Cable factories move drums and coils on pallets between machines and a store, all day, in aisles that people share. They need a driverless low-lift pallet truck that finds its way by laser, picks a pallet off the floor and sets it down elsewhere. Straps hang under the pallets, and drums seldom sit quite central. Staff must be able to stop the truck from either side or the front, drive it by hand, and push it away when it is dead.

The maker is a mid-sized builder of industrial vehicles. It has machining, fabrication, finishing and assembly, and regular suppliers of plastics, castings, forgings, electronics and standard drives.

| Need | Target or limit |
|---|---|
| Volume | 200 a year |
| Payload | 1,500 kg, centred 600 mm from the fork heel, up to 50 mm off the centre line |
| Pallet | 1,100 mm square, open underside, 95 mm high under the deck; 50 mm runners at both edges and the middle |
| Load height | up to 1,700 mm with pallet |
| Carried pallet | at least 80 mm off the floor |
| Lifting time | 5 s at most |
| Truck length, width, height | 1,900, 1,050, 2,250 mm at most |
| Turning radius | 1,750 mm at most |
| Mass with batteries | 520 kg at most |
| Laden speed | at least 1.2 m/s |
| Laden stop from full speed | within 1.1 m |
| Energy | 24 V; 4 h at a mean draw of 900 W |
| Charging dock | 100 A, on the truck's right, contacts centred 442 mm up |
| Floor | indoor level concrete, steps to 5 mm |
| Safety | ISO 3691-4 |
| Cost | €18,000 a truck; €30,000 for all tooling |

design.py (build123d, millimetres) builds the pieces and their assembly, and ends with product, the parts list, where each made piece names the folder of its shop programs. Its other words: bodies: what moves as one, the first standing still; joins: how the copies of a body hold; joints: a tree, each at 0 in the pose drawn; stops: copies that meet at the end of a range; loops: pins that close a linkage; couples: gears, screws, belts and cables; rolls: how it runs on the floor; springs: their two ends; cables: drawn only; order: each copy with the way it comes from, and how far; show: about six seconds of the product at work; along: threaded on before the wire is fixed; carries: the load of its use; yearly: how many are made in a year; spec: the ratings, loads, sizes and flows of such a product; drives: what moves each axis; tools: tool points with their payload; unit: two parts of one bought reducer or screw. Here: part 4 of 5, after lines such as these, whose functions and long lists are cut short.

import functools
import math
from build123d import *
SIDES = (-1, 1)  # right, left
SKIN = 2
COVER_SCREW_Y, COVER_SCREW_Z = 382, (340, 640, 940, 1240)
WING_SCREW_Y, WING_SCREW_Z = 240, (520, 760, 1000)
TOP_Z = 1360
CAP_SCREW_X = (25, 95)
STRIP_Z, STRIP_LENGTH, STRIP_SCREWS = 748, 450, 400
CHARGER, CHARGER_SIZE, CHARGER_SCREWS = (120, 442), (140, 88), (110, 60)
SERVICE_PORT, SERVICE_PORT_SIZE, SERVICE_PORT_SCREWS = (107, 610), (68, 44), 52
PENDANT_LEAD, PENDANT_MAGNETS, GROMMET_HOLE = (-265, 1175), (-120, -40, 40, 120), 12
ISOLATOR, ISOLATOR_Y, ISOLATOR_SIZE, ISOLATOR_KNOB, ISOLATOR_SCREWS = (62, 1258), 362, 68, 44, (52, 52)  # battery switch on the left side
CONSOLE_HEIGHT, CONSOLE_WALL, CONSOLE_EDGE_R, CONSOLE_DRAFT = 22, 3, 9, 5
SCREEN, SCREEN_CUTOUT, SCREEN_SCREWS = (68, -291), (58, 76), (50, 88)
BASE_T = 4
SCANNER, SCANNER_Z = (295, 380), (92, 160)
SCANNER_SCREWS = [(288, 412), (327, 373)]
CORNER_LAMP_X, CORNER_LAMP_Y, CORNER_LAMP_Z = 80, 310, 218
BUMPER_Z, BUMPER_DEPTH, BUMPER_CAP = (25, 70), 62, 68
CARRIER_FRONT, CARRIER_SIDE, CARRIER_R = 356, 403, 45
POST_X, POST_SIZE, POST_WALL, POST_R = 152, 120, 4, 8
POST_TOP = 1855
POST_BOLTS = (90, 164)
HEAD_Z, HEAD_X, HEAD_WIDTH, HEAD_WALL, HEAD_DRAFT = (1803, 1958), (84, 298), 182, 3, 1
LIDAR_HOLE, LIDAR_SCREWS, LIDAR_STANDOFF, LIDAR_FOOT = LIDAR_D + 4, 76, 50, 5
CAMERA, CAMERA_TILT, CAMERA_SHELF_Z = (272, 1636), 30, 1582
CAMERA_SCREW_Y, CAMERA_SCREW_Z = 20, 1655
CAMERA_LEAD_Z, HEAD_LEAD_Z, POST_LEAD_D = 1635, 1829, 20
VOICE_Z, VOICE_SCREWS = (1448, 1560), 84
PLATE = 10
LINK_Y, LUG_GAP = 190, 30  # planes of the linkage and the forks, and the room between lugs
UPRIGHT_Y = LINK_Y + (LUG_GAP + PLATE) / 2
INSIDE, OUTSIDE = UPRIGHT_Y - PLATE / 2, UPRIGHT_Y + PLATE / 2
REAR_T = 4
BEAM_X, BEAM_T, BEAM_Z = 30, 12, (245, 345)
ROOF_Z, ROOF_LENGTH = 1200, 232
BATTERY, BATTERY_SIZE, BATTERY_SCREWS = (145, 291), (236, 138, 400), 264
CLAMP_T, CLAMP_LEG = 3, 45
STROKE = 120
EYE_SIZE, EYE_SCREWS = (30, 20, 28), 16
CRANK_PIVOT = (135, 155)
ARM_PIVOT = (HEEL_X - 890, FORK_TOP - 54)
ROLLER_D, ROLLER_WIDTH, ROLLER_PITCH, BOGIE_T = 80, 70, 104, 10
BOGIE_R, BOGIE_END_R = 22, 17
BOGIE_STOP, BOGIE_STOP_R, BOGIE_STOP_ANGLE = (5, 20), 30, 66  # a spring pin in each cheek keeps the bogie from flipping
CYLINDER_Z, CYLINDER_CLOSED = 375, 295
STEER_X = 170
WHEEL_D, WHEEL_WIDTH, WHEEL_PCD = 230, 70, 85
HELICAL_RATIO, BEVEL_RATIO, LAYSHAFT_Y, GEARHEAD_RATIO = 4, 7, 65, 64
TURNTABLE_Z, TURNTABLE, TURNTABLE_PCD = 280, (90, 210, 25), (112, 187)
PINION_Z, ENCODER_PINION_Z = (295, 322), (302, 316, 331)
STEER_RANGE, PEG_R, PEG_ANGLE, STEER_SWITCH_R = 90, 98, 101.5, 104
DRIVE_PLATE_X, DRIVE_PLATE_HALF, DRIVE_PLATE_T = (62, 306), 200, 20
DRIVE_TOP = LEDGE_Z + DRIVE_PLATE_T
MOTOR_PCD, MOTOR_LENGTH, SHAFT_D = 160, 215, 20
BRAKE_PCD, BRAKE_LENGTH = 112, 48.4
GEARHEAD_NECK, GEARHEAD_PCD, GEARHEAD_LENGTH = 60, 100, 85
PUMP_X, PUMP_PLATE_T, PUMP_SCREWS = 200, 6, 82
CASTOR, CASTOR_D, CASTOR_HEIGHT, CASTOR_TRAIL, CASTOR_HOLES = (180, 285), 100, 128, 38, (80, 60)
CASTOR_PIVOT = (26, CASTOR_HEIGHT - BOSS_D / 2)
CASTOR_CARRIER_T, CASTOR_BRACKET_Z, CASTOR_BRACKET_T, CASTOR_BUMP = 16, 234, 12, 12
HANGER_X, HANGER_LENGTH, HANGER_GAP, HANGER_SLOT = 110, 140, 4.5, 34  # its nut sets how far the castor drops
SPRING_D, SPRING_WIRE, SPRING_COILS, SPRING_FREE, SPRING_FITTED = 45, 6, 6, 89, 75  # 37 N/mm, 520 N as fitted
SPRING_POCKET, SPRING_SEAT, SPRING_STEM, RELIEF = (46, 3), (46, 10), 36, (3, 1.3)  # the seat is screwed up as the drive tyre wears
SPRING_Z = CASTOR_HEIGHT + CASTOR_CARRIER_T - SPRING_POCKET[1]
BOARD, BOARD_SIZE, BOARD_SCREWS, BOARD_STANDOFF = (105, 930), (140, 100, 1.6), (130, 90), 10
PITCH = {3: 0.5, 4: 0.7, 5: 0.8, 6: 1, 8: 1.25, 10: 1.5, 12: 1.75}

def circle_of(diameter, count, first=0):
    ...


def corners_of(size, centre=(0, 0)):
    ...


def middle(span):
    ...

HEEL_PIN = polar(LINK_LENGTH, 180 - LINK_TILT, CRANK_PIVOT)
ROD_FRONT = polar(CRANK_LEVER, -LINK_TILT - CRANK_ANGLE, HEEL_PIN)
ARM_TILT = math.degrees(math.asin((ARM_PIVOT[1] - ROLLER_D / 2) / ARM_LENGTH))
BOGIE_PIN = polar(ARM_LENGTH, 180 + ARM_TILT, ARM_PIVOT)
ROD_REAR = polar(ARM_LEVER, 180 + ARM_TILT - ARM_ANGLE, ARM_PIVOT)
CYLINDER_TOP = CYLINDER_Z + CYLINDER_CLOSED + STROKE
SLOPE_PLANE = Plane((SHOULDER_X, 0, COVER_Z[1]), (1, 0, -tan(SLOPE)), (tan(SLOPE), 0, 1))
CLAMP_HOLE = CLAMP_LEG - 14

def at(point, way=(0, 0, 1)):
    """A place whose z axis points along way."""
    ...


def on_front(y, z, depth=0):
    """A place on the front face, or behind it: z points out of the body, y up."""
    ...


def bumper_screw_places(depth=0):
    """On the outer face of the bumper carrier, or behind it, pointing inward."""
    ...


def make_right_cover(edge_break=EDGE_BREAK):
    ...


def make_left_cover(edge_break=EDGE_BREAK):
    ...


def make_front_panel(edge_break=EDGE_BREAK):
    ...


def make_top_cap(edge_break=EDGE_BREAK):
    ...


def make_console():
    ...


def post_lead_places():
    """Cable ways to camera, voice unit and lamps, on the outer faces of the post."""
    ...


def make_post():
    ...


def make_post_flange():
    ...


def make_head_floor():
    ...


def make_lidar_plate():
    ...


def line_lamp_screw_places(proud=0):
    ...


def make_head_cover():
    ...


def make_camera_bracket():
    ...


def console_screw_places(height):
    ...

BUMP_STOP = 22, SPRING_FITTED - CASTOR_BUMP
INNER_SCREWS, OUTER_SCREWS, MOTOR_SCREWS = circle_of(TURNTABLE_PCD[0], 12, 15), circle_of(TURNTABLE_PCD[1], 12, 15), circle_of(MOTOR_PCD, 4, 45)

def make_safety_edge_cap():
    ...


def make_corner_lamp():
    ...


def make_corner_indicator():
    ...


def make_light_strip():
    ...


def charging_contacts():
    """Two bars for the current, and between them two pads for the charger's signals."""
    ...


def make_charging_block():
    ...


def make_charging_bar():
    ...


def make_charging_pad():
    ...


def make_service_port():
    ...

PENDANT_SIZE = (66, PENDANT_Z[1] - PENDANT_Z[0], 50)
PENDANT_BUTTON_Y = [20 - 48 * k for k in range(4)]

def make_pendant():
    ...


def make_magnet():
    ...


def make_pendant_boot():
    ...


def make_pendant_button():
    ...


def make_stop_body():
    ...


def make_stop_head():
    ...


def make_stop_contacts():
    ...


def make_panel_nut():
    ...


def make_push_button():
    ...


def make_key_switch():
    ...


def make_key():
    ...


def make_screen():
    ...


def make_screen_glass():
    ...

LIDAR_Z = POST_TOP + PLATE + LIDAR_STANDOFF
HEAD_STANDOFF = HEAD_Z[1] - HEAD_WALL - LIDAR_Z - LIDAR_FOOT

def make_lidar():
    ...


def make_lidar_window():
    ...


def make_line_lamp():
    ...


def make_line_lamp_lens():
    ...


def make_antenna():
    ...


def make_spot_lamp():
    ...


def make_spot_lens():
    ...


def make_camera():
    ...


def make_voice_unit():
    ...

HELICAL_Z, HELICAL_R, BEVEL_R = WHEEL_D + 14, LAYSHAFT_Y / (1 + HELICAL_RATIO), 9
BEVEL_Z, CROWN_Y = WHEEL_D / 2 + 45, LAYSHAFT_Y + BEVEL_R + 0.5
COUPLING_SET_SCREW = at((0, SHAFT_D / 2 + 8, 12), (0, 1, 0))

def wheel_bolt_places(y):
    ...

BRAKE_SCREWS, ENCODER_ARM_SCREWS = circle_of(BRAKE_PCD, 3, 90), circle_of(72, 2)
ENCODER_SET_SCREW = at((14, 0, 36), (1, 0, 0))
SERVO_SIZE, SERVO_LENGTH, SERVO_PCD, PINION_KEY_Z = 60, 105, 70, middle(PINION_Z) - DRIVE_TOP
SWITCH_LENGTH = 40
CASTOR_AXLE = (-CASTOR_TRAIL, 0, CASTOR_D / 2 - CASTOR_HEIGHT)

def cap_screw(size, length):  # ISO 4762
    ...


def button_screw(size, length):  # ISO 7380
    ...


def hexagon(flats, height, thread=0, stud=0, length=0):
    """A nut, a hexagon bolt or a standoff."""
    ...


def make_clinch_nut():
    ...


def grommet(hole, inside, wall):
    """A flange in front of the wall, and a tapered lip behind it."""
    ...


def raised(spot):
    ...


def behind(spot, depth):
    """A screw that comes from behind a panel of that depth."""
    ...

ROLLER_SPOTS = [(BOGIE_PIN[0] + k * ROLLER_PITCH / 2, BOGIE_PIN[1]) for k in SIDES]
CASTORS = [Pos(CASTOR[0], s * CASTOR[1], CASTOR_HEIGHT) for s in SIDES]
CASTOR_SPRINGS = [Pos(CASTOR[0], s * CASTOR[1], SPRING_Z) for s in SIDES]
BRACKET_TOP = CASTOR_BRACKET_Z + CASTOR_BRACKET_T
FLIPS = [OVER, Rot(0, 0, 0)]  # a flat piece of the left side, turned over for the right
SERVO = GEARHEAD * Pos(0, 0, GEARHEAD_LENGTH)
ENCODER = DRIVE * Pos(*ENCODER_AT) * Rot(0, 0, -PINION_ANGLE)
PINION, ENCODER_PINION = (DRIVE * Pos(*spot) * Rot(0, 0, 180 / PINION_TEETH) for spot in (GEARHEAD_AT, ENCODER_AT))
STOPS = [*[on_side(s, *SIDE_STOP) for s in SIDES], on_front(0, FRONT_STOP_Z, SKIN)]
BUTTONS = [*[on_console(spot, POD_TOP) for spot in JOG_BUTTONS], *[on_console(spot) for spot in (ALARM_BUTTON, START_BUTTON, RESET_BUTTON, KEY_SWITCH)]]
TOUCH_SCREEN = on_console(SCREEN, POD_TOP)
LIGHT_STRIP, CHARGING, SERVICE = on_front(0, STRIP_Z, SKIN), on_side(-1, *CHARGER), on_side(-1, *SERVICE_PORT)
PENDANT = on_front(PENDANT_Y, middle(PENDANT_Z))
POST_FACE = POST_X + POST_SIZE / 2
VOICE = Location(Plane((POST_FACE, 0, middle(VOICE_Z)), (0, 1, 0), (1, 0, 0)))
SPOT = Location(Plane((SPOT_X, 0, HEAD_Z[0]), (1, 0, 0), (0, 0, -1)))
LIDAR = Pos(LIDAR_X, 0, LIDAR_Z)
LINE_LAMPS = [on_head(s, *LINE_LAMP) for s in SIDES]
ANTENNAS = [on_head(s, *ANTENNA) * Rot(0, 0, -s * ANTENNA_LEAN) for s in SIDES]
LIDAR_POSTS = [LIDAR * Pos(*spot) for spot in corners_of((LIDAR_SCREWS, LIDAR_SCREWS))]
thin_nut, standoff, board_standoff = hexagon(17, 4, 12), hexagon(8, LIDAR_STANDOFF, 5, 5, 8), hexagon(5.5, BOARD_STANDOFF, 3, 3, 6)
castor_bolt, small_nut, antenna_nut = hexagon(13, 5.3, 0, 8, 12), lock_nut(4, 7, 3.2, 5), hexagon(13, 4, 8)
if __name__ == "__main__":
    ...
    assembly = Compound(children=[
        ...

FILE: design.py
        *[Pos(0, s * CARRIER_SIDE, sum(BUMPER_Z) * (s > 0)) * flip * make_safety_edge_cap() for s, flip in zip(SIDES, FLIPS[::-1])],  # Safety edge cap
        *[place * cap_screw(6, 16) for place in bumper_screw_places(BASE_T)],  # Bumper screw
        *[Pos(0, 0, CORNER_LAMP_Z) * flip * make_corner_lamp() for flip in FLIPS[::-1]],  # Corner lamp
        *[on_front(s * (CORNER_LAMP_Y - 10), CORNER_LAMP_Z) * make_corner_indicator() for s in SIDES],  # Corner indicator

        Pos(POST_X, 0, 0) * make_post(),  # Post-1
        *[Pos(POST_X, 0, 0) * place * grommet(POST_LEAD_D, 15, POST_WALL) for place in post_lead_places()],  # Post grommet
        Pos(POST_X, 0, ROOF_Z) * make_post_flange(),  # Post flange-1
        Pos(0, 0, HEAD_Z[0]) * make_head_floor(),  # Head floor-1
        Pos(0, 0, POST_TOP) * make_lidar_plate(),  # Lidar plate-1
        *[Pos(*spot, ROOF_Z + PLATE) * cap_screw(10, 20) for spot in corners_of(POST_BOLTS, (POST_X, 0))],  # Post bolt
        *[place * Pos(0, 0, -LIDAR_STANDOFF) * standoff for place in LIDAR_POSTS],  # Lidar standoff
        LIDAR * make_lidar(),  # Navigation lidar-1
        LIDAR * make_lidar_window(),  # Lidar window-1
        *[place * Pos(0, 0, LIDAR_FOOT) * hexagon(8, HEAD_STANDOFF, 5, 5, 12) for place in LIDAR_POSTS],  # Head standoff
        Location() * make_head_cover(),  # Head cover-1
        *[place * Pos(0, 0, HEAD_Z[1] - LIDAR_Z) * button_screw(5, 12) for place in LIDAR_POSTS],  # Head screw
        *[place * make_line_lamp() for place in LINE_LAMPS],  # Line lamp
        *[place * make_line_lamp_lens() for place in LINE_LAMPS],  # Line lamp lens
        *[place * button_screw(4, 16) for place in line_lamp_screw_places(3)],  # Line lamp screw
        *[place * behind((0, 0), HEAD_WALL) * small_nut for place in line_lamp_screw_places()],  # Line lamp nut
        *[place * make_antenna() for place in ANTENNAS],  # Antenna

        *[place * behind((0, 0), HEAD_WALL) * antenna_nut for place in ANTENNAS],  # Antenna nut
        SPOT * make_spot_lamp(),  # Spot lamp-1
        SPOT * make_spot_lens(),  # Spot lens-1
        SPOT * behind((0, 0), BASE_T) * thin_nut,  # Spot nut-1
        Pos(POST_FACE, 0, CAMERA_SHELF_Z) * make_camera_bracket(),  # Camera bracket-1
        *[at((POST_FACE + CLAMP_T, s * CAMERA_SCREW_Y, CAMERA_SCREW_Z), (1, 0, 0)) * button_screw(4, 10) for s in SIDES],  # Bracket screw
        Pos(CAMERA[0], 0, CAMERA_SHELF_Z + CLAMP_T) * make_camera(),  # Obstacle camera-1
        *[at((CAMERA[0], s * 14, CAMERA_SHELF_Z), (0, 0, -1)) * button_screw(4, 10) for s in SIDES],  # Camera screw
        VOICE * make_voice_unit(),  # Voice unit-1
        *[VOICE * Pos(0, s * VOICE_SCREWS / 2, 6) * button_screw(4, 10) for s in SIDES],  # Voice unit screw

        Location() * make_front_panel(),  # Front panel-1
        Location() * make_right_cover(),  # Right cover-1
        Location() * make_left_cover(),  # Left cover-1
        *[at((SKIN, s * COVER_SCREW_Y, z), (1, 0, 0)) * make_clinch_nut() for s in SIDES for z in COVER_SCREW_Z],  # Clinch nut
        *[at((-REAR_T, s * COVER_SCREW_Y, z), (-1, 0, 0)) * button_screw(6, 12) for s in SIDES for z in COVER_SCREW_Z],  # Cover screw
        *[on_front(s * WING_SCREW_Y, z) * button_screw(6, 12) for s in SIDES for z in WING_SCREW_Z],  # Front screw
        *[place * make_stop_body() for place in STOPS],  # Emergency stop
        *[place * make_stop_head() for place in STOPS],  # Emergency stop head
        *[place * make_stop_contacts() for place in STOPS],  # Emergency stop contacts
        *[place * behind((0, 0), SKIN) * make_panel_nut() for place in STOPS],  # Stop nut
        LIGHT_STRIP * make_light_strip(),  # Light strip-1
        *[LIGHT_STRIP * behind((0, s * STRIP_SCREWS / 2), SKIN) * cap_screw(4, 10) for s in SIDES],  # Strip screw
        CHARGING * make_charging_block(),  # Charging block-1
        *[CHARGING * Pos(*spot, 10) * make_charging_bar() for spot in charging_contacts()[0]],  # Charging bar
        *[CHARGING * Pos(*spot, 10) * make_charging_pad() for spot in charging_contacts()[1]],  # Charging pad
        *[CHARGING * behind(spot, SKIN) * cap_screw(4, 10) for spot in corners_of(CHARGER_SCREWS)],  # Charging screw
        SERVICE * make_service_port(),  # Service port-1
        *[SERVICE * behind((s * SERVICE_PORT_SCREWS / 2, 0), SKIN) * cap_screw(4, 10) for s in SIDES],  # Port screw
        PENDANT * make_pendant(),  # Pendant-1
        PENDANT * at((0, PENDANT_SIZE[1] / 2, PENDANT_SIZE[2] / 2), (0, 1, 0)) * make_pendant_boot(),  # Pendant boot-1
        PENDANT * Pos(0, 95, PENDANT_SIZE[2] - 10) * make_stop_head(),  # Pendant stop-1
        *[PENDANT * Pos(0, y, PENDANT_SIZE[2]) * make_pendant_button() for y in PENDANT_BUTTON_Y],  # Pendant button
        *[PENDANT * Pos(0, y, 0) * make_magnet() for y in PENDANT_MAGNETS],  # Pendant magnet
        on_front(*PENDANT_LEAD, SKIN) * grommet(GROMMET_HOLE, 8, SKIN),  # Grommet-1

        Location() * make_top_cap(),  # Top cap-1
        *[Pos(x, s * UPRIGHT_Y, TOP_Z) * button_screw(5, 12) for s in SIDES for x in CAP_SCREW_X],  # Cap screw
        Location(SLOPE_PLANE) * make_console(),  # Console-1
        *[place * button_screw(5, 12) for place in console_screw_places(CONSOLE_HEIGHT)],  # Console screw
        TOUCH_SCREEN * make_screen(),  # Touch screen-1
        TOUCH_SCREEN * make_screen_glass(),  # Screen glass-1
        *[TOUCH_SCREEN * Pos(*spot, 4) * button_screw(4, 16) for spot in corners_of(SCREEN_SCREWS)],  # Screen screw
        *[TOUCH_SCREEN * behind(spot, CONSOLE_WALL) * small_nut for spot in corners_of(SCREEN_SCREWS)],  # Screen nut
        *[place * make_push_button() for place in BUTTONS[:3]],  # Jog button
        BUTTONS[3] * make_push_button(),  # Alarm button-1
        BUTTONS[4] * make_push_button(),  # Start button-1
        BUTTONS[5] * make_push_button(),  # Reset button-1
        BUTTONS[6] * make_key_switch(),  # Key switch-1
        BUTTONS[6] * make_key(),  # Switch key-1
        *[place * behind((0, 0), CONSOLE_WALL) * make_panel_nut() for place in BUTTONS],  # Button nut
    ])


# ---------------------------------------------------------------- the product


def some(piece, *numbers):
    return [f"{piece}-{n}" for n in numbers]


def first(piece, count):
    return some(piece, *range(1, count + 1))


def of_side(side, **counts):
    """The copies of one side, for pieces that have so many on each; _ stands for a space."""
    return [f"{piece.replace('_', ' ')}-{n + count * (side > 0)}" for piece, count in counts.items() for n in range(1, count + 1)]


def made(names, material, finish):
    return {name: {"folder": name.lower().replace(" ", "_"), "material": material, "finish": finish} for name in names.split(", ")}


def standard(names, size, finish="zinc steel"):
    return {name: {"bought": size, "finish": finish} for name in names.split(", ")}


def bought(name, material, finish, grams, threads=(), **more):
    return {"bought": name, "material": material, "finish": finish, "grams": grams, **({"threads": list(threads)} if threads else {}), **more}


def thread(size, length, place, male=False, pitch=None):
    """A thread that runs from a place against its z axis."""
    return {"male": male, "d": size, "pitch": pitch or PITCH[size], "from": list(place.position), "to": list((place * Pos(0, 0, -length)).position)}


def tapped(size, length, spots, z=0, way=1):
    return [thread(size, length, at((*spot, z), (0, 0, way))) for spot in spots]


def joined(kind, piece, *others):
    return [[piece, other, kind] for other in others]


def put(copies, way=None, travel=60, **more):
    step = {"put": [copies] if isinstance(copies, str) else copies, **more}
    return {**step, "from": list(way), "travel": travel} if way else step


def group(name, *steps):
    return {"group": name, "steps": list(steps)}


def axis_of(place, way=1):
    return list(Plane(place).z_dir * way)


def hinge(name, on, moves, point, axis=(0, 1, 0), **more):
    return {"name": name, "type": "hinge", "on": on, "moves": moves, "at": list(point), "axis": list(axis), **more}


def point(spot, y):
    return [spot[0], y, spot[1]]


NAME = {-1: "right", 1: "left"}
X, Y, Z = Vector(1, 0, 0), Vector(0, 1, 0), Vector(0, 0, 1)
NORMAL = SLOPE_PLANE.z_dir
BLACK, YELLOW, GREY = "#1c1c1e paint", "#e0a010 paint", "#4c4e50 paint"
GEARBOX = "helical and spiral bevel wheel gearbox 28:1, 450 N m, 1200 kg, with taper roller bearings and lip seals"
TRACTION = "AC induction traction motor 24 V 1.5 kW, 2200 rpm, 6.5 N m, with temperature sensor"
PLANETARY = "planetary gearbox 64:1, size 90, 50 N m"
SERVO_MOTOR = "servo motor 24 V 200 W, 3000 rpm, 0.64 N m, 60 flange, with encoder"
CYLINDER = "hydraulic cylinder 40/25 x 120, eye ends for 20 mm pins, 180 bar"
SWIVEL = "heavy stabiliser castor with swivel head, ball-bearing wheel 100 x 40, polyurethane on cast iron, plate 100 x 85, 300 kg"
SLEWING = "bolted crossed roller bearing 90 x 210 x 25, sealed, static 76.8 kN"
WHEEL = "drive wheel 230 x 70, polyurethane on cast iron, 1200 kg"
SPRING_BRAKE = "load-sensing spring-applied motor brake, 4 N m on its springs up to 15 bar of lift pressure, rising to 14 N m at 125 bar, 24 V 25 W, keyed bore 20, with release screws"
COUPLING = "elastic claw coupling size 19, 40 x 66, 17 N m rated, keyed bores 20 H7"
BATTERY_ISOLATOR = "battery isolator switch 24 V 300 A, rotary, lockable"
INCREMENTAL = "two-channel safety encoder, incremental, hollow shaft, 58 mm, 1024 lines, PL d, with a second output for the inverter"
ABSOLUTE = "two-channel safety encoder, multi-turn absolute, 58 mm, PL d, CANopen and safe output, with bearing neck"
SAFETY_SCANNER = "safety laser scanner 270 degrees, 24 V 4 W"
EDGE = "rubber safety edge 45 x 62 on its rail, 8k2, with end caps"
STOP_BUTTON = "emergency stop button 22 mm, 40 mm head, twist release, 2 NC"
CONTACTS = "charging connector 24 V 100 A, with two power contacts and two signal contacts"
HAND_CONTROL = "pendant control with four buttons and emergency stop, magnetic back"
NAVIGATION = "navigation lidar 360 degrees, 24 V 6 W"
BUTTON_THREAD = [thread(22, 16, Location(), True, 1.5)]
NUT_THREAD = [thread(22, 6, Pos(0, 0, 6), pitch=1.5)]

pieces = {
    **made("Upright, Rear wall, Cross beam, Cylinder foot, Ledge, Link lug, Roof, Battery shelf, Front tab, Castor bracket, Castor lug, Isolator plate, Skirt, Slot wall, Sill, Canopy, Bumper carrier, Base tab, "
           "Post, Post flange, Head floor, Lidar plate, Nose plate, Nose band, Cable tube, Eye shelf, Pump plate", "mild steel S235", BLACK),
    **made("Fork, Fork bar, Heel plate, Heel rib, Rib pad, Heel post, Heel gusset, Camera bracket, Heel bar, Sensor bar, Cylinder lug, Bell crank, Guide link, Torsion tube, Eye boss, "
           "Push rod, Rod fork, Castor carrier", "structural steel S355", BLACK),
    **made("Roller arm", "cast steel", BLACK),
    **made("Bogie plate, Drive plate", "structural steel S355", "zinc steel"),
    **made("Battery clamp", "mild steel S235", "zinc steel"),
    **made("Link pin, Eye pin, Arm pin, Bogie pin, Ring gear, Steering pinion", "alloy steel 42CrMo4", "blackened steel"),
    **made("Roller axle, Turntable hub, Spring seat", "steel C45", "blackened steel"),
    **made("Encoder pinion", "acetal (POM)", "white plastic"),
    **made("Castor spring", "spring steel", "blackened steel"),
    **made("Right cover, Left cover", "steel DC01", YELLOW),
    **made("Front panel", "steel DC01", GREY),
    **made("Top cap", "steel DC01", BLACK),
    **made("Console, Head cover", "ABS", "#242426 plastic"),
    **made("Control plate, Power plate", "aluminium 5052-H32", "aluminium"),
    **made("IO board", "FR4", "green"),

    "Traction gearbox": bought(GEARBOX, "cast iron", "grey paint", 14000, tapped(8, 18, OUTER_SCREWS, TURNTABLE_Z)),
    "Traction gearbox input": bought(GEARBOX, "steel", "steel", 400),
    "Traction gearbox layshaft": bought(GEARBOX, "steel", "steel", 1050),
    "Traction gearbox output": bought(GEARBOX, "steel", "steel", 3100, [thread(10, 15, place) for place in wheel_bolt_places(-6)]),
    "Drive wheel centre": bought(WHEEL, "cast iron", "grey paint", 4000),
    "Drive tyre": bought(WHEEL, "polyurethane", "#b8402a rubber", 1550),
    "Turntable outer ring": bought(SLEWING, "bearing steel", "ground steel", 3041),
    "Turntable inner ring": bought(SLEWING, "bearing steel", "ground steel", 1859, tapped(8, TURNTABLE[2], INNER_SCREWS, TURNTABLE[2])),
    "Traction motor": bought(TRACTION, "steel", "black paint", 11500, tapped(6, 15, BRAKE_SCREWS, MOTOR_LENGTH)),
    "Traction rotor": bought(TRACTION, "steel", "steel", 5300),
    "Coupling hub": bought(COUPLING, "sintered steel", "steel", 190, [thread(4, 10, COUPLING_SET_SCREW * Pos(0, 0, 2))]),
    "Coupling spider": bought(COUPLING, "polyurethane", "#b8402a rubber", 7),
    "Brake": bought(SPRING_BRAKE, "mild steel S235", "zinc steel", 2500, tapped(4, 10, ENCODER_ARM_SCREWS, BRAKE_LENGTH)),
    "Brake disc": bought(SPRING_BRAKE, "steel hub, aluminium disc with linings", "black linings", 260),
    "Traction encoder": bought(INCREMENTAL, "aluminium", "aluminium", 170),
    "Traction encoder hub": bought(INCREMENTAL, "stainless steel", "steel", 90, [thread(4, 8, ENCODER_SET_SCREW)]),
    "Steering gearhead": bought(PLANETARY, "steel", "black paint", 2300, tapped(4, 12, circle_of(SERVO_PCD, 4, 45), GEARHEAD_LENGTH)),
    "Steering gearhead output": bought(PLANETARY, "steel", "steel", 380, tapped(6, 18, [(0, 0)], PINION_Z[0] + 0.5 - DRIVE_TOP, -1)),
    "Steering gearhead sun": bought(PLANETARY, "steel", "steel", 100),
    "Steering motor": bought(SERVO_MOTOR, "aluminium", "black paint", 850),
    "Steering rotor": bought(SERVO_MOTOR, "steel", "steel", 300),
    "Steering encoder": bought(ABSOLUTE, "aluminium", "aluminium", 400),
    "Steering encoder shaft": bought(ABSOLUTE, "stainless steel", "steel", 40),
    "Parallel key": bought("parallel key DIN6885 A 6 x 6 x 20, steel C45", "steel C45", "steel", 5.3),
    "Servo key": bought("parallel key DIN6885 A 5 x 5 x 16, steel C45", "steel C45", "steel", 2.9),
    "Pinion washer": bought("shaft end washer 6.6 x 28 x 3", "steel", "zinc steel", 14),
    "Lift cylinder barrel": bought(CYLINDER, "steel", "black paint", 2100),
    "Lift cylinder rod": bought(CYLINDER, "steel, hard chromed", "chrome", 1350),
    "Hydraulic power pack": bought("hydraulic power pack 24 V 0.8 kW, 2.3 l/min, 180 bar, with check, relief and lowering valves, 3 l/min pressure-compensated lowering regulator and 1 l tank", "steel", "#30343a paint", 9500,
                                   tapped(10, 20, [(s * PUMP_SCREWS / 2, 0) for s in SIDES], way=-1)),
    "Load roller": bought("load roller 80 x 70, polyurethane on steel, for 6204 bearings", "polyurethane on steel", "#b8402a rubber", 1150),
    "Roller bearing inner ring": {"bought": "BEARING 6204"},
    "Roller bearing outer ring": {"bought": "BEARING 6204"},
    "Roller shim": bought("shim ring 20 x 28 x 2, steel, DIN 988", "steel", "steel", 4.7),
    **{name: bought("flanged composite bush 20 x 23 x 11.5, flange 30", "mild steel strip with sintered bronze and PTFE lining", "tin-plated steel", 12)
       for name in ("Crank bush", "Link bush", "Bogie bush")},
    **{name: bought("flanged composite bush 20 x 23 x 21.5, flange 30", "mild steel strip with sintered bronze and PTFE lining", "tin-plated steel", 20)
       for name in ("Boss bush", "Hub bush", "Lever bush", "Castor bush")},
    **{name: bought("shaft circlip DIN 471 20 x 1.2, groove 19 x 1.3", "spring steel", "blackened steel", 1.3, flexible=True) for name in ("Link circlip", "Eye circlip", "Arm circlip", "Bogie circlip")},
    "Castor plate": bought(SWIVEL, "zinc steel", "zinc steel", 355),
    "Castor fork": bought(SWIVEL, "zinc steel", "zinc steel", 455),
    "Castor wheel": bought(SWIVEL, "cast iron with polyurethane tread", "#b8402a rubber", 980),

    "Battery": bought("lithium iron phosphate battery 24 V 105 Ah, steel case, with protection board, thermistor, fuse, capped poles and switched charging pole", "steel", "#2c4f86 paint", 26000,
                      tapped(8, 14, [(0, s * (BATTERY[1] - OUTSIDE - CLAMP_HOLE)) for s in SIDES], BATTERY_SIZE[2])),
    "Vehicle computer": bought("fanless vehicle computer 24 V 25 W, with Ethernet switch and CAN", "aluminium", "#3a3d42 paint", 1400),
    "Wireless client": bought("wireless LAN client 24 V 4 W, for two remote antennas", "aluminium", "#c8ccd0 paint", 260),
    "Safety controller": bought("two-channel safety controller 24 V 8 W, with speed and angle monitor, contactor feedback and a 2 A two-contact relay output", "PC", "#e6c619 plastic", 450),
    "DC converter": bought("isolated DC converter 24 V to 24 V 150 W", "aluminium", "aluminium", 220),
    "Traction inverter": bought("traction inverter 24 V 200 A, CANopen, with key input, DC-link precharge, stop input and brake output", "aluminium", "#26282c plastic", 1900),
    "Steering drive": bought("servo drive 24 V 30 A, CANopen, with separate logic supply", "aluminium", "#2c4f86 paint", 420),
    "Main contactor": bought("main contactor relay 24 V 200 A, with mirror contact and coil diode", "PA6", "black plastic", 450),
    "Battery isolator": bought(BATTERY_ISOLATOR, "PA6-GF30", "black plastic", 330, tapped(5, 12, corners_of(ISOLATOR_SCREWS))),
    "Isolator knob": bought(BATTERY_ISOLATOR, "PA6", "#b8201a plastic", 40),
    "Pump contactor": bought("pump contactor relay 24 V 100 A, with coil diode", "PA6", "black plastic", 400),
    "Fuse block": bought("fuse block with 150 A, 80 A and 30 A fuses, a separate 10 A way and minus bar", "PA6", "black plastic", 380),
    "Inertial sensor": bought("inertial sensor, CAN, 24 V 0.5 W", "aluminium", "#c0281e paint", 70),
    "Photo eye": bought("photoelectric sensor 24 V, 30 x 20 x 28", "zinc", "#2c4f86 paint", 45, tapped(4, 10, [(s * EYE_SCREWS / 2, 0) for s in SIDES])),
    "Proximity switch": bought("inductive proximity switch M12 x 1, 24 V, 6 mm reach", "brass", "nickel", 25, [thread(12, SWITCH_LENGTH, Pos(0, 0, SWITCH_LENGTH), True, 1)]),
    **{name: bought("thin panel nut M12 x 1, 17 across flats", "brass", "nickel", 4, [thread(12, 4, Pos(0, 0, 4), pitch=1)]) for name in ("Switch nut", "Spot nut")},
    "Safety scanner": bought(SAFETY_SCANNER, "aluminium", "#1c1c1e paint", 520, tapped(5, 10, [(x - SCANNER[0], y - SCANNER[1]) for x, y in SCANNER_SCREWS], SCANNER_Z[1])),
    "Scanner window": bought(SAFETY_SCANNER, "PC", "#101014 plastic", 130),
    "Safety edge": bought(EDGE, "rubber EPDM on an aluminium rail", "#343436 rubber", 3300, [thread(6, 14, place) for place in bumper_screw_places()]),
    "Safety edge cap": bought(EDGE, "PA6", "#c9cc2c plastic", 90),
    "Corner lamp": bought("flexible LED marker strip with amber indicator, 24 V 3 W, self-adhesive", "PVC", "#d8d8e0 plastic", 25),
    "Corner indicator": bought("flexible LED marker strip with amber indicator, 24 V 3 W, self-adhesive", "PC", "#ffc040 plastic", 5),
    "Light strip": bought("LED signal light bar 450 mm, 24 V 6 W", "PC", "#52f08a plastic", 160, tapped(4, 9, [(0, s * STRIP_SCREWS / 2) for s in SIDES], way=-1)),
    "Emergency stop": bought(STOP_BUTTON, "pa6", "black plastic", 14, [thread(22, 13, Location(), True, 1.5)]),
    "Emergency stop head": bought(STOP_BUTTON, "pa6", "#b8201a plastic", 14),
    "Emergency stop contacts": bought(STOP_BUTTON, "pa6", "grey plastic", 28),
    **{name: bought("fixing ring M22 x 1.5 for panel buttons", "pa6", "grey plastic", 4, NUT_THREAD) for name in ("Stop nut", "Button nut")},
    "Jog button": bought("push button 22 mm, momentary, 1 NO", "pa6", "#77797c plastic", 20, BUTTON_THREAD),
    **{name: bought("push button 22 mm, momentary, lit 24 V, 1 NO", "pa6", colour, 22, BUTTON_THREAD)
       for name, colour in (("Alarm button", "#f07020 plastic"), ("Start button", "#30b060 plastic"), ("Reset button", "white plastic"))},
    "Key switch": bought("key switch 22 mm, off, automatic and manual, with a 10 A supply contact and two mode contacts", "zinc", "chrome", 55, BUTTON_THREAD),
    "Switch key": bought("key switch 22 mm, off, automatic and manual, with a 10 A supply contact and two mode contacts", "PA6", "#3a3c9c plastic", 8),
    "Touch screen": bought("touch screen 3.5 inch, 24 V 3 W", "ABS", "black plastic", 170),
    "Screen glass": bought("touch screen 3.5 inch, 24 V 3 W", "glass", "#4a4e58 plastic", 8),
    "Charging block": bought(CONTACTS, "PA6-GF30", "black plastic", 300, tapped(4, 9, corners_of(CHARGER_SCREWS), way=-1)),
    "Charging bar": bought(CONTACTS, "copper", "nickel", 42),
    "Charging pad": bought(CONTACTS, "copper", "nickel", 15),
    "Service port": bought("service socket, Ethernet, with flap", "PC", "#a8a4a4 plastic", 45, tapped(4, 9, [(s * SERVICE_PORT_SCREWS / 2, 0) for s in SIDES], way=-1)),
    "Pendant": bought(HAND_CONTROL, "ABS", "#d6cc22 plastic", 520),
    "Pendant boot": bought(HAND_CONTROL, "TPE", "black rubber", 45),
    "Pendant stop": bought(HAND_CONTROL, "pa6", "#b8201a plastic", 14),
    "Pendant button": bought(HAND_CONTROL, "pa6", "black plastic", 3),
    "Grommet": bought("push-in rubber grommet for a 12 mm hole in 2 mm sheet, bore 8", "rubber", "black rubber", 1),
    "Post grommet": bought("push-in rubber grommet for a 20 mm hole in 4 mm sheet, bore 15", "rubber", "black rubber", 2),
    "Tube grommet": bought("push-in rubber grommet for 10 x 10 x 1 square tube, bore 5", "rubber", "black rubber", 0.6),
    "Cable entry": bought("split cable entry plate with strain relief, for three 4 mm cables", "PA6", "black plastic", 8),
    "Bogie stop": bought("slotted spring pin ISO 8752 5 x 20, heavy duty, 17.54 kN", "spring steel", "oiled spring steel", 1.82),
    "Navigation lidar": bought(NAVIGATION, "aluminium", "#26282c paint", 380),
    "Lidar window": bought(NAVIGATION, "PC", "#30161c plastic", 70),
    "Line lamp": bought("red LED warning line lamp 24 V 5 W", "aluminium", "black paint", 130),
    "Line lamp lens": bought("red LED warning line lamp 24 V 5 W", "PC", "#ff2030 plastic", 25),
    "Spot lamp": bought("LED warning spot lamp 24 V 5 W", "aluminium", "black paint", 50, [thread(12, 14, Location(), True, 1)]),
    "Spot lens": bought("LED warning spot lamp 24 V 5 W", "PC", "#ffe0b0 plastic", 20),
    "Antenna": bought("swivel whip antenna 2.4 and 5 GHz, bulkhead M8", "ABS", "#77797c plastic", 20, [thread(8, 10, Location(), True)]),
    "Obstacle camera": bought("3D obstacle camera 24 V 6 W, on a tilting foot", "aluminium", "black paint", 330, tapped(4, 8, [(0, s * 14) for s in SIDES], way=-1)),
    "Voice unit": bought("voice alarm with loudspeaker 24 V 10 W", "ABS", "#e4e0e2 plastic", 320),
    "Lidar standoff": bought("male-female hexagon standoff M5 x 50 + 8, 8 across flats, steel", "steel", "zinc steel", 20, [thread(5, 8, Location(), True), thread(5, 12, Pos(0, 0, LIDAR_STANDOFF))]),
    "Head standoff": bought("hexagon spacer M5 x 35 with a 12 mm stud, 8 across flats", "steel", "zinc steel", 14, [thread(5, 12, Location(), True), thread(5, 12, Pos(0, 0, HEAD_STANDOFF))]),
    "Board standoff": bought("male-female hexagon standoff M3 x 10 + 6, 5.5 across flats, steel", "steel", "zinc steel", 2, [thread(3, 6, Location(), True), thread(3, 7.2, Pos(0, 0, BOARD_STANDOFF))]),
    "Pallet": bought("wooden pallet 1100 x 1100, open underside", "pine", "pine", 14000, prop=True),

    **standard("Board screw", "ISO4762 M3x6"),
    **standard("Traction encoder screw, Control unit screw, Power unit screw, Gyro screw", "ISO4762 M4x8"),
    **standard("Strip screw, Charging screw, Port screw", "ISO4762 M4x10"),
    **standard("Entry screw, Pallet eye screw", "ISO4762 M4x12"),
    **standard("Servo screw", "ISO4762 M4x16"),
    **standard("Battery screw", "ISO4762 M6x10"),
    **standard("Pinion screw, Plate screw, Bumper screw", "ISO4762 M6x16"),
    **standard("Gearhead screw, Steering encoder screw", "ISO4762 M6x20"),
    **standard("Brake screw", "ISO4762 M6x60"),
    **standard("Clamp screw, Base screw", "ISO4762 M8x12"),
    **standard("Motor screw", "ISO4762 M8x25"),
    **standard("Ring gear screw", "ISO4762 M8x45"),
    **standard("Turntable screw", "ISO4762 M8x55"),
    **standard("Steering peg, Steering stop", "ISO4762 M10x12"),
    **standard("Pump screw, Post bolt", "ISO4762 M10x20"),
    **standard("Wheel bolt", "ISO4762 M10x25"),
    **standard("Pump plate bolt", "ISO4762 M12x25"),
    **standard("Drive bolt", "ISO4762 M12x35"),
    **standard("Camera screw, Bracket screw, Voice unit screw", "ISO7380 M4x10", "blackened steel"),
    **standard("Screen screw, Line lamp screw", "ISO7380 M4x16", "blackened steel"),
    **standard("Head screw, Cap screw, Console screw", "ISO7380 M5x12", "blackened steel"),
    **standard("Scanner screw, Isolator screw", "ISO7380 M5x16", "blackened steel"),
    **standard("Cover screw, Front screw", "ISO7380 M6x12", "blackened steel"),
    **standard("Tip eye screw", "ISO10642 M4x12"),
    **standard("Axle screw", "ISO10642 M8x25"),
    **standard("Castor bolt", "ISO4017 M8x12"),
    **standard("Set screw, Coupling screw", "ISO4026 M4x8"),
    **standard("Screen nut, Line lamp nut", "ISO10511 M4"),
    **standard("Antenna nut", "ISO4035 M8"),
    **standard("Hanger bolt", "ISO4017 M12x140"),
    **standard("Hanger nut", "ISO7040 M12"),
    **standard("Seat nut", "ISO4032 M12"),
    **standard("Pendant magnet", "MAGNET 20x5", "nickel"),
    **standard("Clinch nut", "CLINCH M6"),
}
for name in ("Castor bolt", "Pinion screw", "Traction encoder screw", "Battery screw", "Clamp screw", "Pump screw", "Pump plate bolt", "Control unit screw", "Power unit screw", "Gyro screw",
             "Axle screw", "Steering peg", "Steering stop", "Post bolt", "Bracket screw", "Camera screw", "Scanner screw", "Bumper screw", "Base screw", "Hanger bolt", "Coupling screw"):
    pieces[name]["finish"] += " with thread lock"  # short in the grip, or shaken by the wheels
pieces["Spring seat"]["threads"] = [thread(12, SPRING_STEM, Pos(0, 0, SPRING_SEAT[1] + SPRING_STEM), True)]
pieces["Castor bracket"]["threads"] = tapped(12, CASTOR_BRACKET_T, [(CASTOR[0], 0)], CASTOR_BRACKET_T / 2)
pieces["Drive plate"]["threads"] = [thread(12, DRIVE_PLATE_T, Pos(STEER_SWITCH_R, 0, DRIVE_PLATE_T), pitch=1)]
pieces["Castor carrier"]["threads"] = [*tapped(12, CASTOR_CARRIER_T, [(HANGER_X - CASTOR[0], 0)], CASTOR_CARRIER_T),
                                       *tapped(8, CASTOR_CARRIER_T, corners_of(CASTOR_HOLES), CASTOR_CARRIER_T)]

bodies = {
    "chassis": ["Upright-1"],
    "steering": ["Traction gearbox-1", "Turntable outer ring-1", "Ring gear-1", "Steering peg-1", *first("Ring gear screw", 12)],
    "drive wheel": ["Traction gearbox output-1", "Drive wheel centre-1", "Drive tyre-1", *first("Wheel bolt", 5)],
    "traction rotor": ["Traction rotor-1", "Traction gearbox input-1", "Brake disc-1", "Traction encoder hub-1", "Set screw-2", *first("Parallel key", 3),
                       *first("Coupling hub", 2), "Coupling spider-1", *first("Coupling screw", 2)],
    "layshaft": ["Traction gearbox layshaft-1"],
    "steering pinion": ["Steering pinion-1", "Steering gearhead output-1", "Parallel key-4", "Pinion washer-1", "Pinion screw-1"],
    "steering rotor": ["Steering rotor-1", "Steering gearhead sun-1", "Servo key-1"],
    "encoder pinion": ["Encoder pinion-1", "Steering encoder shaft-1", "Set screw-1"],
    "cylinder": ["Lift cylinder barrel-1"],
    "piston": ["Lift cylinder rod-1"],
    "guide links": [*first("Guide link", 2), "Torsion tube-1", *first("Link bush", 8)],
    "fork frame": ["Heel plate-1", "Sensor bar-1", "Eye shelf-1", "Pallet-1", "Cable entry-1", *first("Entry screw", 2), *first("Photo eye", 3), *first("Pallet eye screw", 2),
                   "Link pin-6", "Link circlip-6", *first("Eye pin", 4), *first("Eye circlip", 4), *first("Fork bar", 4), *first("Rib pad", 4),
                   *[c for s in SIDES for c in of_side(s, Fork=1, Nose_plate=1, Nose_band=1, Cable_tube=1, Tube_grommet=2, Heel_rib=2, Heel_post=1, Heel_gusset=1, Heel_bar=1, Cylinder_lug=1, Tip_eye_screw=2, Arm_pin=1, Arm_circlip=1)]],
}
joints = [
    hinge("steer", "chassis", "steering", (STEER_X, 0, TURNTABLE_Z + TURNTABLE[2] / 2), Z, range=[-STEER_RANGE, STEER_RANGE]),
    hinge("traction", "steering", "drive wheel", (STEER_X, 0, WHEEL_D / 2)),
    hinge("layshaft", "steering", "layshaft", (STEER_X, LAYSHAFT_Y, middle((BEVEL_Z, HELICAL_Z))), Z),
    hinge("traction rotor", "chassis", "traction rotor", (STEER_X, 0, DRIVE_TOP + MOTOR_LENGTH / 2), Z),
    hinge("steering pinion", "chassis", "steering pinion", PINION.position, Z),
    hinge("steering rotor", "chassis", "steering rotor", SERVO.position, Z),
    hinge("encoder pinion", "chassis", "encoder pinion", ENCODER.position, Z),
    hinge("cylinder foot", "chassis", "cylinder", (BEAM_X, 0, CYLINDER_Z)),
    {"name": "lift", "type": "slide", "on": "cylinder", "moves": "piston", "at": [BEAM_X, 0, CYLINDER_Z + CYLINDER_CLOSED - 70], "axis": [0, 0, 1], "range": [-STROKE, 0]},
    hinge("cylinder head", "piston", "fork frame", (BEAM_X, 0, CYLINDER_TOP)),
    hinge("guide links", "chassis", "guide links", point(raised(CRANK_PIVOT), -LINK_Y)),
]
joins = [
    *joined("weld", "Rear wall-1", *first("Upright", 2), *first("Cylinder foot", 2), *first("Battery shelf", 2), "Roof-1", *first("Castor bracket", 2), *first("Castor lug", 4), "Isolator plate-1"),
    *joined("weld", "Cross beam-1", *first("Upright", 2), *first("Cylinder foot", 2), *first("Ledge", 2)),
    *[[f"Ledge-{n}", f"Link lug-{n}", "weld"] for n in (1, 2, 3, 4)],
    *joined("weld", "Slot wall-1", "Sill-1", *first("Canopy", 2), *first("Base tab", 2)),
    *joined("weld", "Skirt-1", *first("Canopy", 2), *first("Base tab", 2)),
    *joined("weld", "Sill-1", "Bumper carrier-1"),
    *joined("weld", "Post-1", "Post flange-1", "Head floor-1", "Lidar plate-1"),
    *joined("weld", "Heel plate-1", *first("Fork", 2), *first("Heel rib", 4), *first("Heel bar", 2), *first("Cylinder lug", 2), "Sensor bar-1"),
    *joined("weld", "Heel plate-1", *first("Heel post", 2), *first("Heel gusset", 2), *first("Fork bar", 4), "Eye shelf-1"),
    *[[f"Heel rib-{n}", f"Rib pad-{n}", "weld"] for n in (1, 2, 3, 4)],
    *joined("weld", "Torsion tube-1", *first("Guide link", 2)),
    *joined("weld", "Sensor bar-1", *first("Heel gusset", 2)),
    *[[bar, other, "weld"] for bar in first("Heel bar", 2) for other in (*first("Cylinder lug", 2), *first("Heel gusset", 2))],
    *joined("glue", "Skirt-1", *first("Corner lamp", 2), *first("Corner indicator", 2)),
    *joined("glue", "Pendant-1", *first("Pendant magnet", 4)),
    *joined("magnet", "Right cover-1", *first("Pendant magnet", 4)),
    *joined("snap", "Front panel-1", "Grommet-1"),
    *joined("snap", "Post-1", *first("Post grommet", 5)),
    *joined("rests", "Pallet-1", *first("Fork", 2)),
    *[[f"Link pin-{n}", eye, "press"] for n, eye in enumerate((*first("Link lug", 4), "Cylinder foot-2", "Cylinder lug-2"), 1)],
    *[[f"Eye pin-{n}", eye, "press"] for n, eye in enumerate((*some("Heel rib", 1, 4, 1, 4), *some("Rod fork", 3, 8, 1, 6), *some("Castor lug", 1, 4)), 1)],
    *[[f"{kind} circlip-{n}", f"{kind} pin-{n}", "snap"] for kind, count in (("Link", 6), ("Eye", 10), ("Arm", 2), ("Bogie", 2)) for n in range(1, count + 1)],
]
loops, springs, floor_wheels, linkage_steps, castor_steps = [], [], [["traction", "Drive tyre-1"]], [], []
stops = [{"joint": "lift", "at": end, "between": ["Lift cylinder rod-1", "Lift cylinder barrel-1"]} for end in (-STROKE, 0)]
BOGIE_ROCK = math.degrees(math.asin((BOGIE_R - BOGIE_END_R) / (ROLLER_PITCH / 2)) + math.acos((BOGIE_R + BOGIE_STOP[0] / 2) / BOGIE_STOP_R))
BOGIE_RANGE = [round(90 + s * BOGIE_ROCK - ARM_TILT - BOGIE_STOP_ANGLE, 1) for s in SIDES]


def swing_until(spot, height):
    """Degrees that the castor's arm turns until a point (x, z) and a level face at that height meet."""
    x, z = spot[0] - CASTOR_PIVOT[0], spot[1] - CASTOR_PIVOT[1]
    return int(10 * math.degrees(math.acos((height - CASTOR_PIVOT[1]) / math.hypot(x, z)) - math.atan2(x, z))) / 10


CASTOR_RANGE = [-swing_until((CASTOR[0] + BUMP_STOP[0] / 2 - 1, SPRING_Z + CASTOR_BUMP), SPRING_Z), swing_until((HANGER_X + 6.5, BRACKET_TOP + HANGER_GAP), BRACKET_TOP)]

for s in SIDES:
    side, y, n = NAME[s], s * LINK_Y, 1 + (s > 0)
    mine = functools.partial(of_side, s)
    castor, spring = CASTORS[n - 1].position, CASTOR_SPRINGS[n - 1].position
    *crank_bosses, castor_boss = mine(Eye_boss=3)
    bodies.update({
        f"{side} crank": [*mine(Bell_crank=1, Crank_bush=2, Boss_bush=4), *crank_bosses],
        f"{side} rod": [*mine(Push_rod=1, Rod_fork=4), *some("Eye pin", 4 + n, 6 + n), *some("Eye circlip", 4 + n, 6 + n)],
        f"{side} arm": mine(Roller_arm=1, Hub_bush=2, Lever_bush=2, Bogie_pin=1, Bogie_circlip=1, Bogie_stop=2),
        f"{side} bogie": mine(Bogie_plate=2, Roller_axle=2, Roller_bearing_inner_ring=4, Roller_shim=4, Axle_screw=4, Bogie_bush=2),
        f"{side} castor carrier": [*mine(Castor_carrier=1, Castor_plate=1, Castor_bolt=4, Castor_bush=2, Hanger_bolt=1, Hanger_nut=1), castor_boss],
        f"{side} castor fork": mine(Castor_fork=1),
        f"{side} castor wheel": mine(Castor_wheel=1),
    })
    joints += [
        hinge(f"{side} crank", "chassis", f"{side} crank", point(CRANK_PIVOT, y)),
        hinge(f"{side} rod", f"{side} crank", f"{side} rod", point(ROD_FRONT, y)),
        hinge(f"{side} arm", "fork frame", f"{side} arm", point(ARM_PIVOT, y)),
        hinge(f"{side} bogie", f"{side} arm", f"{side} bogie", point(BOGIE_PIN, y), range=BOGIE_RANGE, holds_by="load"),  # a free rocker, which the floor keeps level
        hinge(f"{side} castor spring", "chassis", f"{side} castor carrier", point(CASTOR_PIVOT, castor.Y), range=CASTOR_RANGE, holds_by="load"),
        hinge(f"{side} castor swivel", f"{side} castor carrier", f"{side} castor fork", castor - Z * 8, Z),
        hinge(f"{side} castor wheel", f"{side} castor fork", f"{side} castor wheel", castor + Vector(CASTOR_AXLE)),
    ]
    loops += [{"between": pair, "at": point(spot, y), "axis": [0, 1, 0]}
              for pair, spot in (([f"{side} crank", "fork frame"], HEEL_PIN), (["guide links", "fork frame"], raised(HEEL_PIN)), ([f"{side} rod", f"{side} arm"], ROD_REAR))]
    stops += [{"joint": f"{side} castor spring", "at": CASTOR_RANGE[0], "between": [f"Castor carrier-{n}", f"Spring seat-{n}"]},
              {"joint": f"{side} castor spring", "at": CASTOR_RANGE[1], "between": [f"Hanger nut-{n}", f"Castor bracket-{n}"]}]
    stops += [{"joint": f"{side} bogie", "at": end, "between": [f"Bogie plate-{2 * n}", f"Bogie stop-{2 * n}"]} for end in BOGIE_RANGE]
    springs.append({"copy": f"Castor spring-{n}", "from": [f"{side} castor carrier", list(spring)], "to": ["chassis", list(spring + Z * SPRING_FITTED)]})
    floor_wheels.append([f"{side} castor wheel", f"Castor wheel-{n}"])
    joins += [
        *joined("weld", f"Upright-{n}", *some("Ledge", n, n + 2), "Roof-1", *mine(Battery_shelf=1, Front_tab=3, Castor_bracket=1)),
        *joined("weld", f"Fork-{n}", *mine(Nose_plate=1, Nose_band=1, Fork_bar=2, Cable_tube=1)),  # the thin tube has only short stitches
        *joined("weld", f"Nose plate-{n}", f"Nose band-{n}"),
        *joined("press", f"Cable tube-{n}", *mine(Tube_grommet=2)),
        *joined("weld", f"Push rod-{n}", *mine(Rod_fork=4)),
        *joined("weld", f"Bell crank-{n}", *crank_bosses),
        *joined("weld", f"Castor bracket-{n}", *mine(Castor_lug=2)),
        *joined("weld", f"Castor carrier-{n}", castor_boss),
        *joined("press", f"Bell crank-{n}", *mine(Crank_bush=2)),
        *[[crank_bosses[k // 2], bush, "press"] for k, bush in enumerate(mine(Boss_bush=4))],
        *joined("press", f"Guide link-{n}", *mine(Link_bush=4)),
        *joined("press", f"Roller arm-{n}", *mine(Hub_bush=2, Lever_bush=2, Bogie_stop=2, Bogie_pin=1)),
        *[[plate, bush, "press"] for plate, bush in zip(mine(Bogie_plate=2), mine(Bogie_bush=2))],
        [f"Arm pin-{n}", f"Fork-{n}", "press"],
        *joined("press", castor_boss, *mine(Castor_bush=2)),
        *joined("press", f"{side.title()} cover-1", *mine(Clinch_nut=4)),
    ]
    for k, spot in enumerate(ROLLER_SPOTS):
        r, roller = 2 * n - 1 + k, f"{side} roller {k + 1}"
        inner, outer = (some(f"Roller bearing {kind} ring", 2 * r - 1, 2 * r) for kind in ("inner", "outer"))
        bodies[roller] = [f"Load roller-{r}", *outer]
        joints.append(hinge(roller, f"{side} bogie", roller, point(spot, y)))
        floor_wheels.append([roller, f"Load roller-{r}"])
        joins += joined("press", f"Load roller-{r}", *outer)  # the inner rings slide on, and float between shoulder and shim
        linkage_steps.append(group(roller, put(f"Roller axle-{r}"), put([inner[0], outer[0]], -Y, 20), put(f"Load roller-{r}", Y, 80), put([inner[1], outer[1]], Y, 20),
                                   put(f"Roller shim-{2 * r - 1}", -Y, 10), put(f"Roller shim-{2 * r}", Y, 10)))
    linkage_steps += [
        group(f"{side} bogie", put(f"Bogie plate-{2 * n - 1}"), put(f"@{side} roller 1", Y), put(f"@{side} roller 2", Y), put([*mine(Axle_screw=4)[::2], f"Bogie bush-{2 * n - 1}"], -Y, 30),
              put(f"Bogie plate-{2 * n}", Y), put([*mine(Axle_screw=4)[1::2], f"Bogie bush-{2 * n}"], Y, 30)),
        group(f"{side} arm", put(f"Roller arm-{n}"), *[put([f"{piece}-{2 * n - (k < 0)}" for piece in ("Hub bush", "Lever bush", "Bogie stop")], Y * k, 25) for k in SIDES]),
        group(f"{side} crank", put(f"Bell crank-{n}"), put(crank_bosses, Y, 40), *[put(mine(Crank_bush=2, Boss_bush=4)[k > 0::2], Y * k, 25) for k in SIDES]),
        group(f"{side} rod", put(f"Push rod-{n}"), put(mine(Rod_fork=4)[::2], -Y, 20), put(mine(Rod_fork=4)[1::2], Y, 20)),
        group(f"{side} linkage", put(f"@{side} rod"), put(f"@{side} arm", -Z, 80), put(f"@{side} crank", Z, 80), put(some("Eye pin", 4 + n, 6 + n), Y * s, 80),
              put(some("Eye circlip", 4 + n, 6 + n), -Y * s, 8), put(f"@{side} bogie", -Z, 70), put(f"Bogie pin-{n}", Y * s, 130), put(f"Bogie circlip-{n}", -Y * s, 8)),
    ]
    castor_steps += [
        group(f"{side} castor", put(f"Castor carrier-{n}"), put(castor_boss, -Z, 10), *[put(mine(Castor_bush=2)[k > 0], Y * k, 25) for k in SIDES], put(f"Hanger bolt-{n}", -Z, 150),
              put(mine(Castor_plate=1, Castor_fork=1, Castor_wheel=1), -Z, 20), *[put(mine(Castor_bolt=4)[k > 0::2], path=[[0, 0, -13], [0, k * 60, 0]]) for k in SIDES],
              put(f"Castor spring-{n}", Z, 10)),
        put(f"Spring seat-{n}", -Z, 40), put(f"@{side} castor", -Z, 200), put(f"Eye pin-{8 + n}", Y * s, 80), put(f"Eye circlip-{8 + n}", -Y * s, 8),
        put(mine(Seat_nut=1, Hanger_nut=1), path=[[0, 0, 22], [0, s * 200, 0]]),
    ]


def stop_button_steps(n):
    out = Vector(axis_of(STOPS[n - 1]))
    return [put([f"Emergency stop-{n}", f"Emergency stop head-{n}"], out, 20), put(f"Stop nut-{n}", -out, 15), put(f"Emergency stop contacts-{n}", -out, 15)]


order = [
    group("chassis frame", put(first("Upright", 2)), put("Cross beam-1", -X), put(first("Ledge", 4), X, 300), put(first("Link lug", 4), X, 250), put("Roof-1", -X, 250), put("Rear wall-1", -X, 20),
          put(first("Cylinder foot", 2), Z, 100), *[put(of_side(s, Castor_bracket=1, Front_tab=3, Battery_shelf=1), Y * s, 200) for s in SIDES], put(first("Castor lug", 4), -Z, 150), put("Isolator plate-1", Y)),
    put("@chassis frame"),
    put(first("Proximity switch", 2), X, 30), put(first("Switch nut", 2), X, 40), put("Cable entry-2", X, 10), put(some("Entry screw", 3, 4), X, 15),
    *linkage_steps,
    group("fork frame", put("Heel plate-1"), put([*first("Heel rib", 4), *first("Heel post", 2), *first("Heel gusset", 2)], X), put([*first("Cylinder lug", 2), *first("Rib pad", 4)], X),
          put([*first("Heel bar", 2), "Sensor bar-1", "Eye shelf-1"], X, 120), put(first("Fork", 2), -X, 20), put(first("Fork bar", 4), -Z, 45),
          put(first("Nose plate", 2), -X, 20), put(first("Nose band", 2), -X, 90), put(first("Cable tube", 2), -Z), *[put(first("Tube grommet", 4)[k > 0::2], X * k, 12) for k in SIDES],
          put(first("Photo eye", 2), -Z), put("Photo eye-3", X), put("Cable entry-1", Z, 10),
          put(first("Tip eye screw", 4), Z, 25), put(first("Pallet eye screw", 2), -Z, 25), put(first("Entry screw", 2), Z, 25),
          *[step for s, n in zip(SIDES, (1, 2)) for step in (
              put(f"@{NAME[s]} linkage", -Z, 150), put(f"Arm pin-{n}", Y * s, 180), put(f"Eye pin-{n}", Y * s, 80), put([f"Arm circlip-{n}", f"Eye circlip-{n}"], -Y * s, 8))]),
    put("@fork frame", -X, 220),
    *[step for s, n in zip(SIDES, (1, 2)) for step in (put(f"Link pin-{n}", -Y * s), put(f"Link circlip-{n}", Y * s, 8))],
    put(["Lift cylinder barrel-1", "Lift cylinder rod-1"], X, 330), put(some("Link pin", 5, 6), Y), put(some("Link circlip", 5, 6), -Y, 8),
    group("guide links", put("Torsion tube-1"), *[put(of_side(s, Guide_link=1), Y * s, 30) for s in SIDES], *[put(first("Link bush", 8)[k > 0::2], Y * k, 15) for k in SIDES]),
    put("@guide links", path=[[0, 0, -78], [360, 0, 0]]),
    *[step for s, n in zip(SIDES, (3, 4)) for step in (put(f"Link pin-{n}", -Y * s), put(f"Link circlip-{n}", Y * s, 8), put(f"Eye pin-{n}", Y * s, 78), put(f"Eye circlip-{n}", -Y * s, 6))],
    *castor_steps,
    group("steering drive", put(["Steering gearhead-1", "Steering gearhead output-1", "Steering gearhead sun-1"]), put("Parallel key-4", Plane(PINION).x_dir, 10), put("Steering pinion-1", -Z, 35),
          put("Pinion washer-1", -Z, 10), put("Pinion screw-1", -Z, 20)),
    group("steering encoder", put(["Steering encoder-1", "Steering encoder shaft-1"]), put("Encoder pinion-1", -Z, 35), put("Set screw-1", Plane(ENCODER_PINION).x_dir, 12)),
    group("traction motor", put(["Traction motor-1", "Traction rotor-1"]), put(first("Parallel key", 2), X, 10), put("Coupling hub-2", -Z, 30), put("Coupling screw-2", -Y, 12),
          put("Brake disc-1", Z, 80), put("Brake-1", Z, 80), put(first("Brake screw", 3), Z, 65),
          put(["Traction encoder-1", "Traction encoder hub-1"], Z, 30), put("Set screw-2", -X, 12), put(first("Traction encoder screw", 2), Z, 35)),
    group("steering motor", put(["Steering motor-1", "Steering rotor-1"]), put("Servo key-1", Plane(SERVO).x_dir, 10)),
    group("drive plate", put("Drive plate-1"), put(first("Steering stop", 2), -Z, 15)),
    group("drive unit", put(["Traction gearbox-1", "Traction gearbox input-1", "Traction gearbox layshaft-1", "Traction gearbox output-1"]), put(["Drive wheel centre-1", "Drive tyre-1"], -Y), put(first("Wheel bolt", 5), -Y, 30),
          put("Parallel key-3", X, 10), put("Coupling hub-1", Z, 30), put("Coupling screw-1", Y, 12), put("Coupling spider-1", Z, 15),
          put(["Turntable outer ring-1", "Turntable inner ring-1"], Z, 30), put("Ring gear-1", Z, 30), put([*first("Ring gear screw", 12), "Steering peg-1"], Z, 50), put("Turntable hub-1", Z, 30),
          put("@drive plate", Z, 30), put(first("Turntable screw", 12), Z), put("@traction motor", Z, 100), put(first("Motor screw", 4), Z, 30), put("@steering encoder", Z, 70),
          put("@steering drive", Z, 80), put([*first("Gearhead screw", 4), *first("Steering encoder screw", 2)], Z, 25), put("@steering motor", Z, 35),
          put(first("Servo screw", 4), Z, 110), put("Proximity switch-3", Z, 30), put("Switch nut-3", Z, 35)),
    put("@drive unit", path=[[0, 0, 3], [330, 0, 0]]),
    *[put(of_side(s, Drive_bolt=1), path=[[0, 0, 70], [0, s * 250, 0]]) for s in SIDES], put(some("Drive bolt", 3, 4), path=[[0, 0, 40], [100, 0, 0]]),
    group("power pack", put("Hydraulic power pack-1"), put("Pump plate-1", -Z, 10), put(first("Pump screw", 2), -Z, 25)),
    put("@power pack", X, 280), put(first("Pump plate bolt", 4), Z, 30),
    # The base comes off again by its four screws. With the truck jacked under the uprights and steered to 90 degrees, the drive wheel is then changed from the front.
    group("base", put("Slot wall-1"), put("Sill-1", -Z, 20), put("Bumper carrier-1", -Z, 20), put("Skirt-1", X, 340), *[put(of_side(s, Canopy=1), Y * s, 200) for s in SIDES], put(first("Base tab", 2), -X, 20),
          put(["Safety edge-1", *first("Safety edge cap", 2)], X, 420), put(some("Bumper screw", 1, 2), Y, 20), put(some("Bumper screw", 3, 4), -Y, 20), put(some("Bumper screw", 5, 6), -X, 20),
          *[step for s in SIDES for step in (put(of_side(s, Safety_scanner=1, Scanner_window=1), X + Y * s, 130), put(of_side(s, Corner_lamp=1, Corner_indicator=1), X + Y * s, 30))],
          put(first("Scanner screw", 4), Z, 20)),
    put("@base", X, 340), put(first("Base screw", 4), -X, 15),
    *[put(of_side(s, Battery=1), Y * s, 200) for s in SIDES],
    put(first("Battery screw", 4), Z, 20), put(first("Battery clamp", 2), Z, 20), put(first("Clamp screw", 2), Z, 15), put("Clamp screw-3", -Y, 15), put("Clamp screw-4", Y, 15),
    group("control plate", put("Control plate-1"), put(["Vehicle computer-1", "Wireless client-1", "Safety controller-1", "DC converter-1", *first("Board standoff", 4)], -Y, 10),
          put(first("Control unit screw", 10), -Y, 10), put("IO board-1", -Y, 10), put(first("Board screw", 4), -Y, 10)),
    group("power plate", put("Power plate-1"), put(["Traction inverter-1", "Steering drive-1", *first("Main contactor", 2), "Pump contactor-1", "Fuse block-1"], Y, 10), put(first("Power unit screw", 14), Y, 10)),
    put("@control plate", -Y, 200), put("@power plate", Y, 200), *[put(of_side(s, Plate_screw=4), Y * s, 20) for s in SIDES],
    put(["Battery isolator-1", "Isolator knob-1"], path=[[0, -65, 0], [0, 0, 140]]), put(first("Isolator screw", 4), Y, 20),
    put("Inertial sensor-1", Z, 170), put(first("Gyro screw", 2), Z, 10),
    group("post", put("Post-1"), put("Post flange-1", -Z, 10), put("Head floor-1", Z, 70), put("Lidar plate-1", Z, 10),
          put(first("Post grommet", 3), X, 10), put("Post grommet-4", -Y, 10), put("Post grommet-5", Y, 10)),
    put("@post", Z, 170), put(first("Post bolt", 4), Z, 25),
    put(first("Lidar standoff", 4), Z, 10), put(["Navigation lidar-1", "Lidar window-1"], Z, 10), put(first("Head standoff", 4), Z, 15), put(["Spot lamp-1", "Spot lens-1"], -Z, 20), put("Spot nut-1", Z, 15),
    group("head", put("Head cover-1"),
          *[step for s, lamp in zip(SIDES, LINE_LAMPS) for step in (
              put(of_side(s, Line_lamp=1, Line_lamp_lens=1), axis_of(lamp), 10), put(of_side(s, Line_lamp_screw=2, Antenna=1), axis_of(lamp), 15),
              put(of_side(s, Line_lamp_nut=2, Antenna_nut=1), axis_of(lamp, -1), 12))]),
    put("@head", Z, 220), put(first("Head screw", 4), Z, 12),
    put("Camera bracket-1", X, 10), put(first("Bracket screw", 2), X, 15), put("Obstacle camera-1", X, 70), put(first("Camera screw", 2), -Z, 12), put("Voice unit-1", X, 10), put(first("Voice unit screw", 2), X),
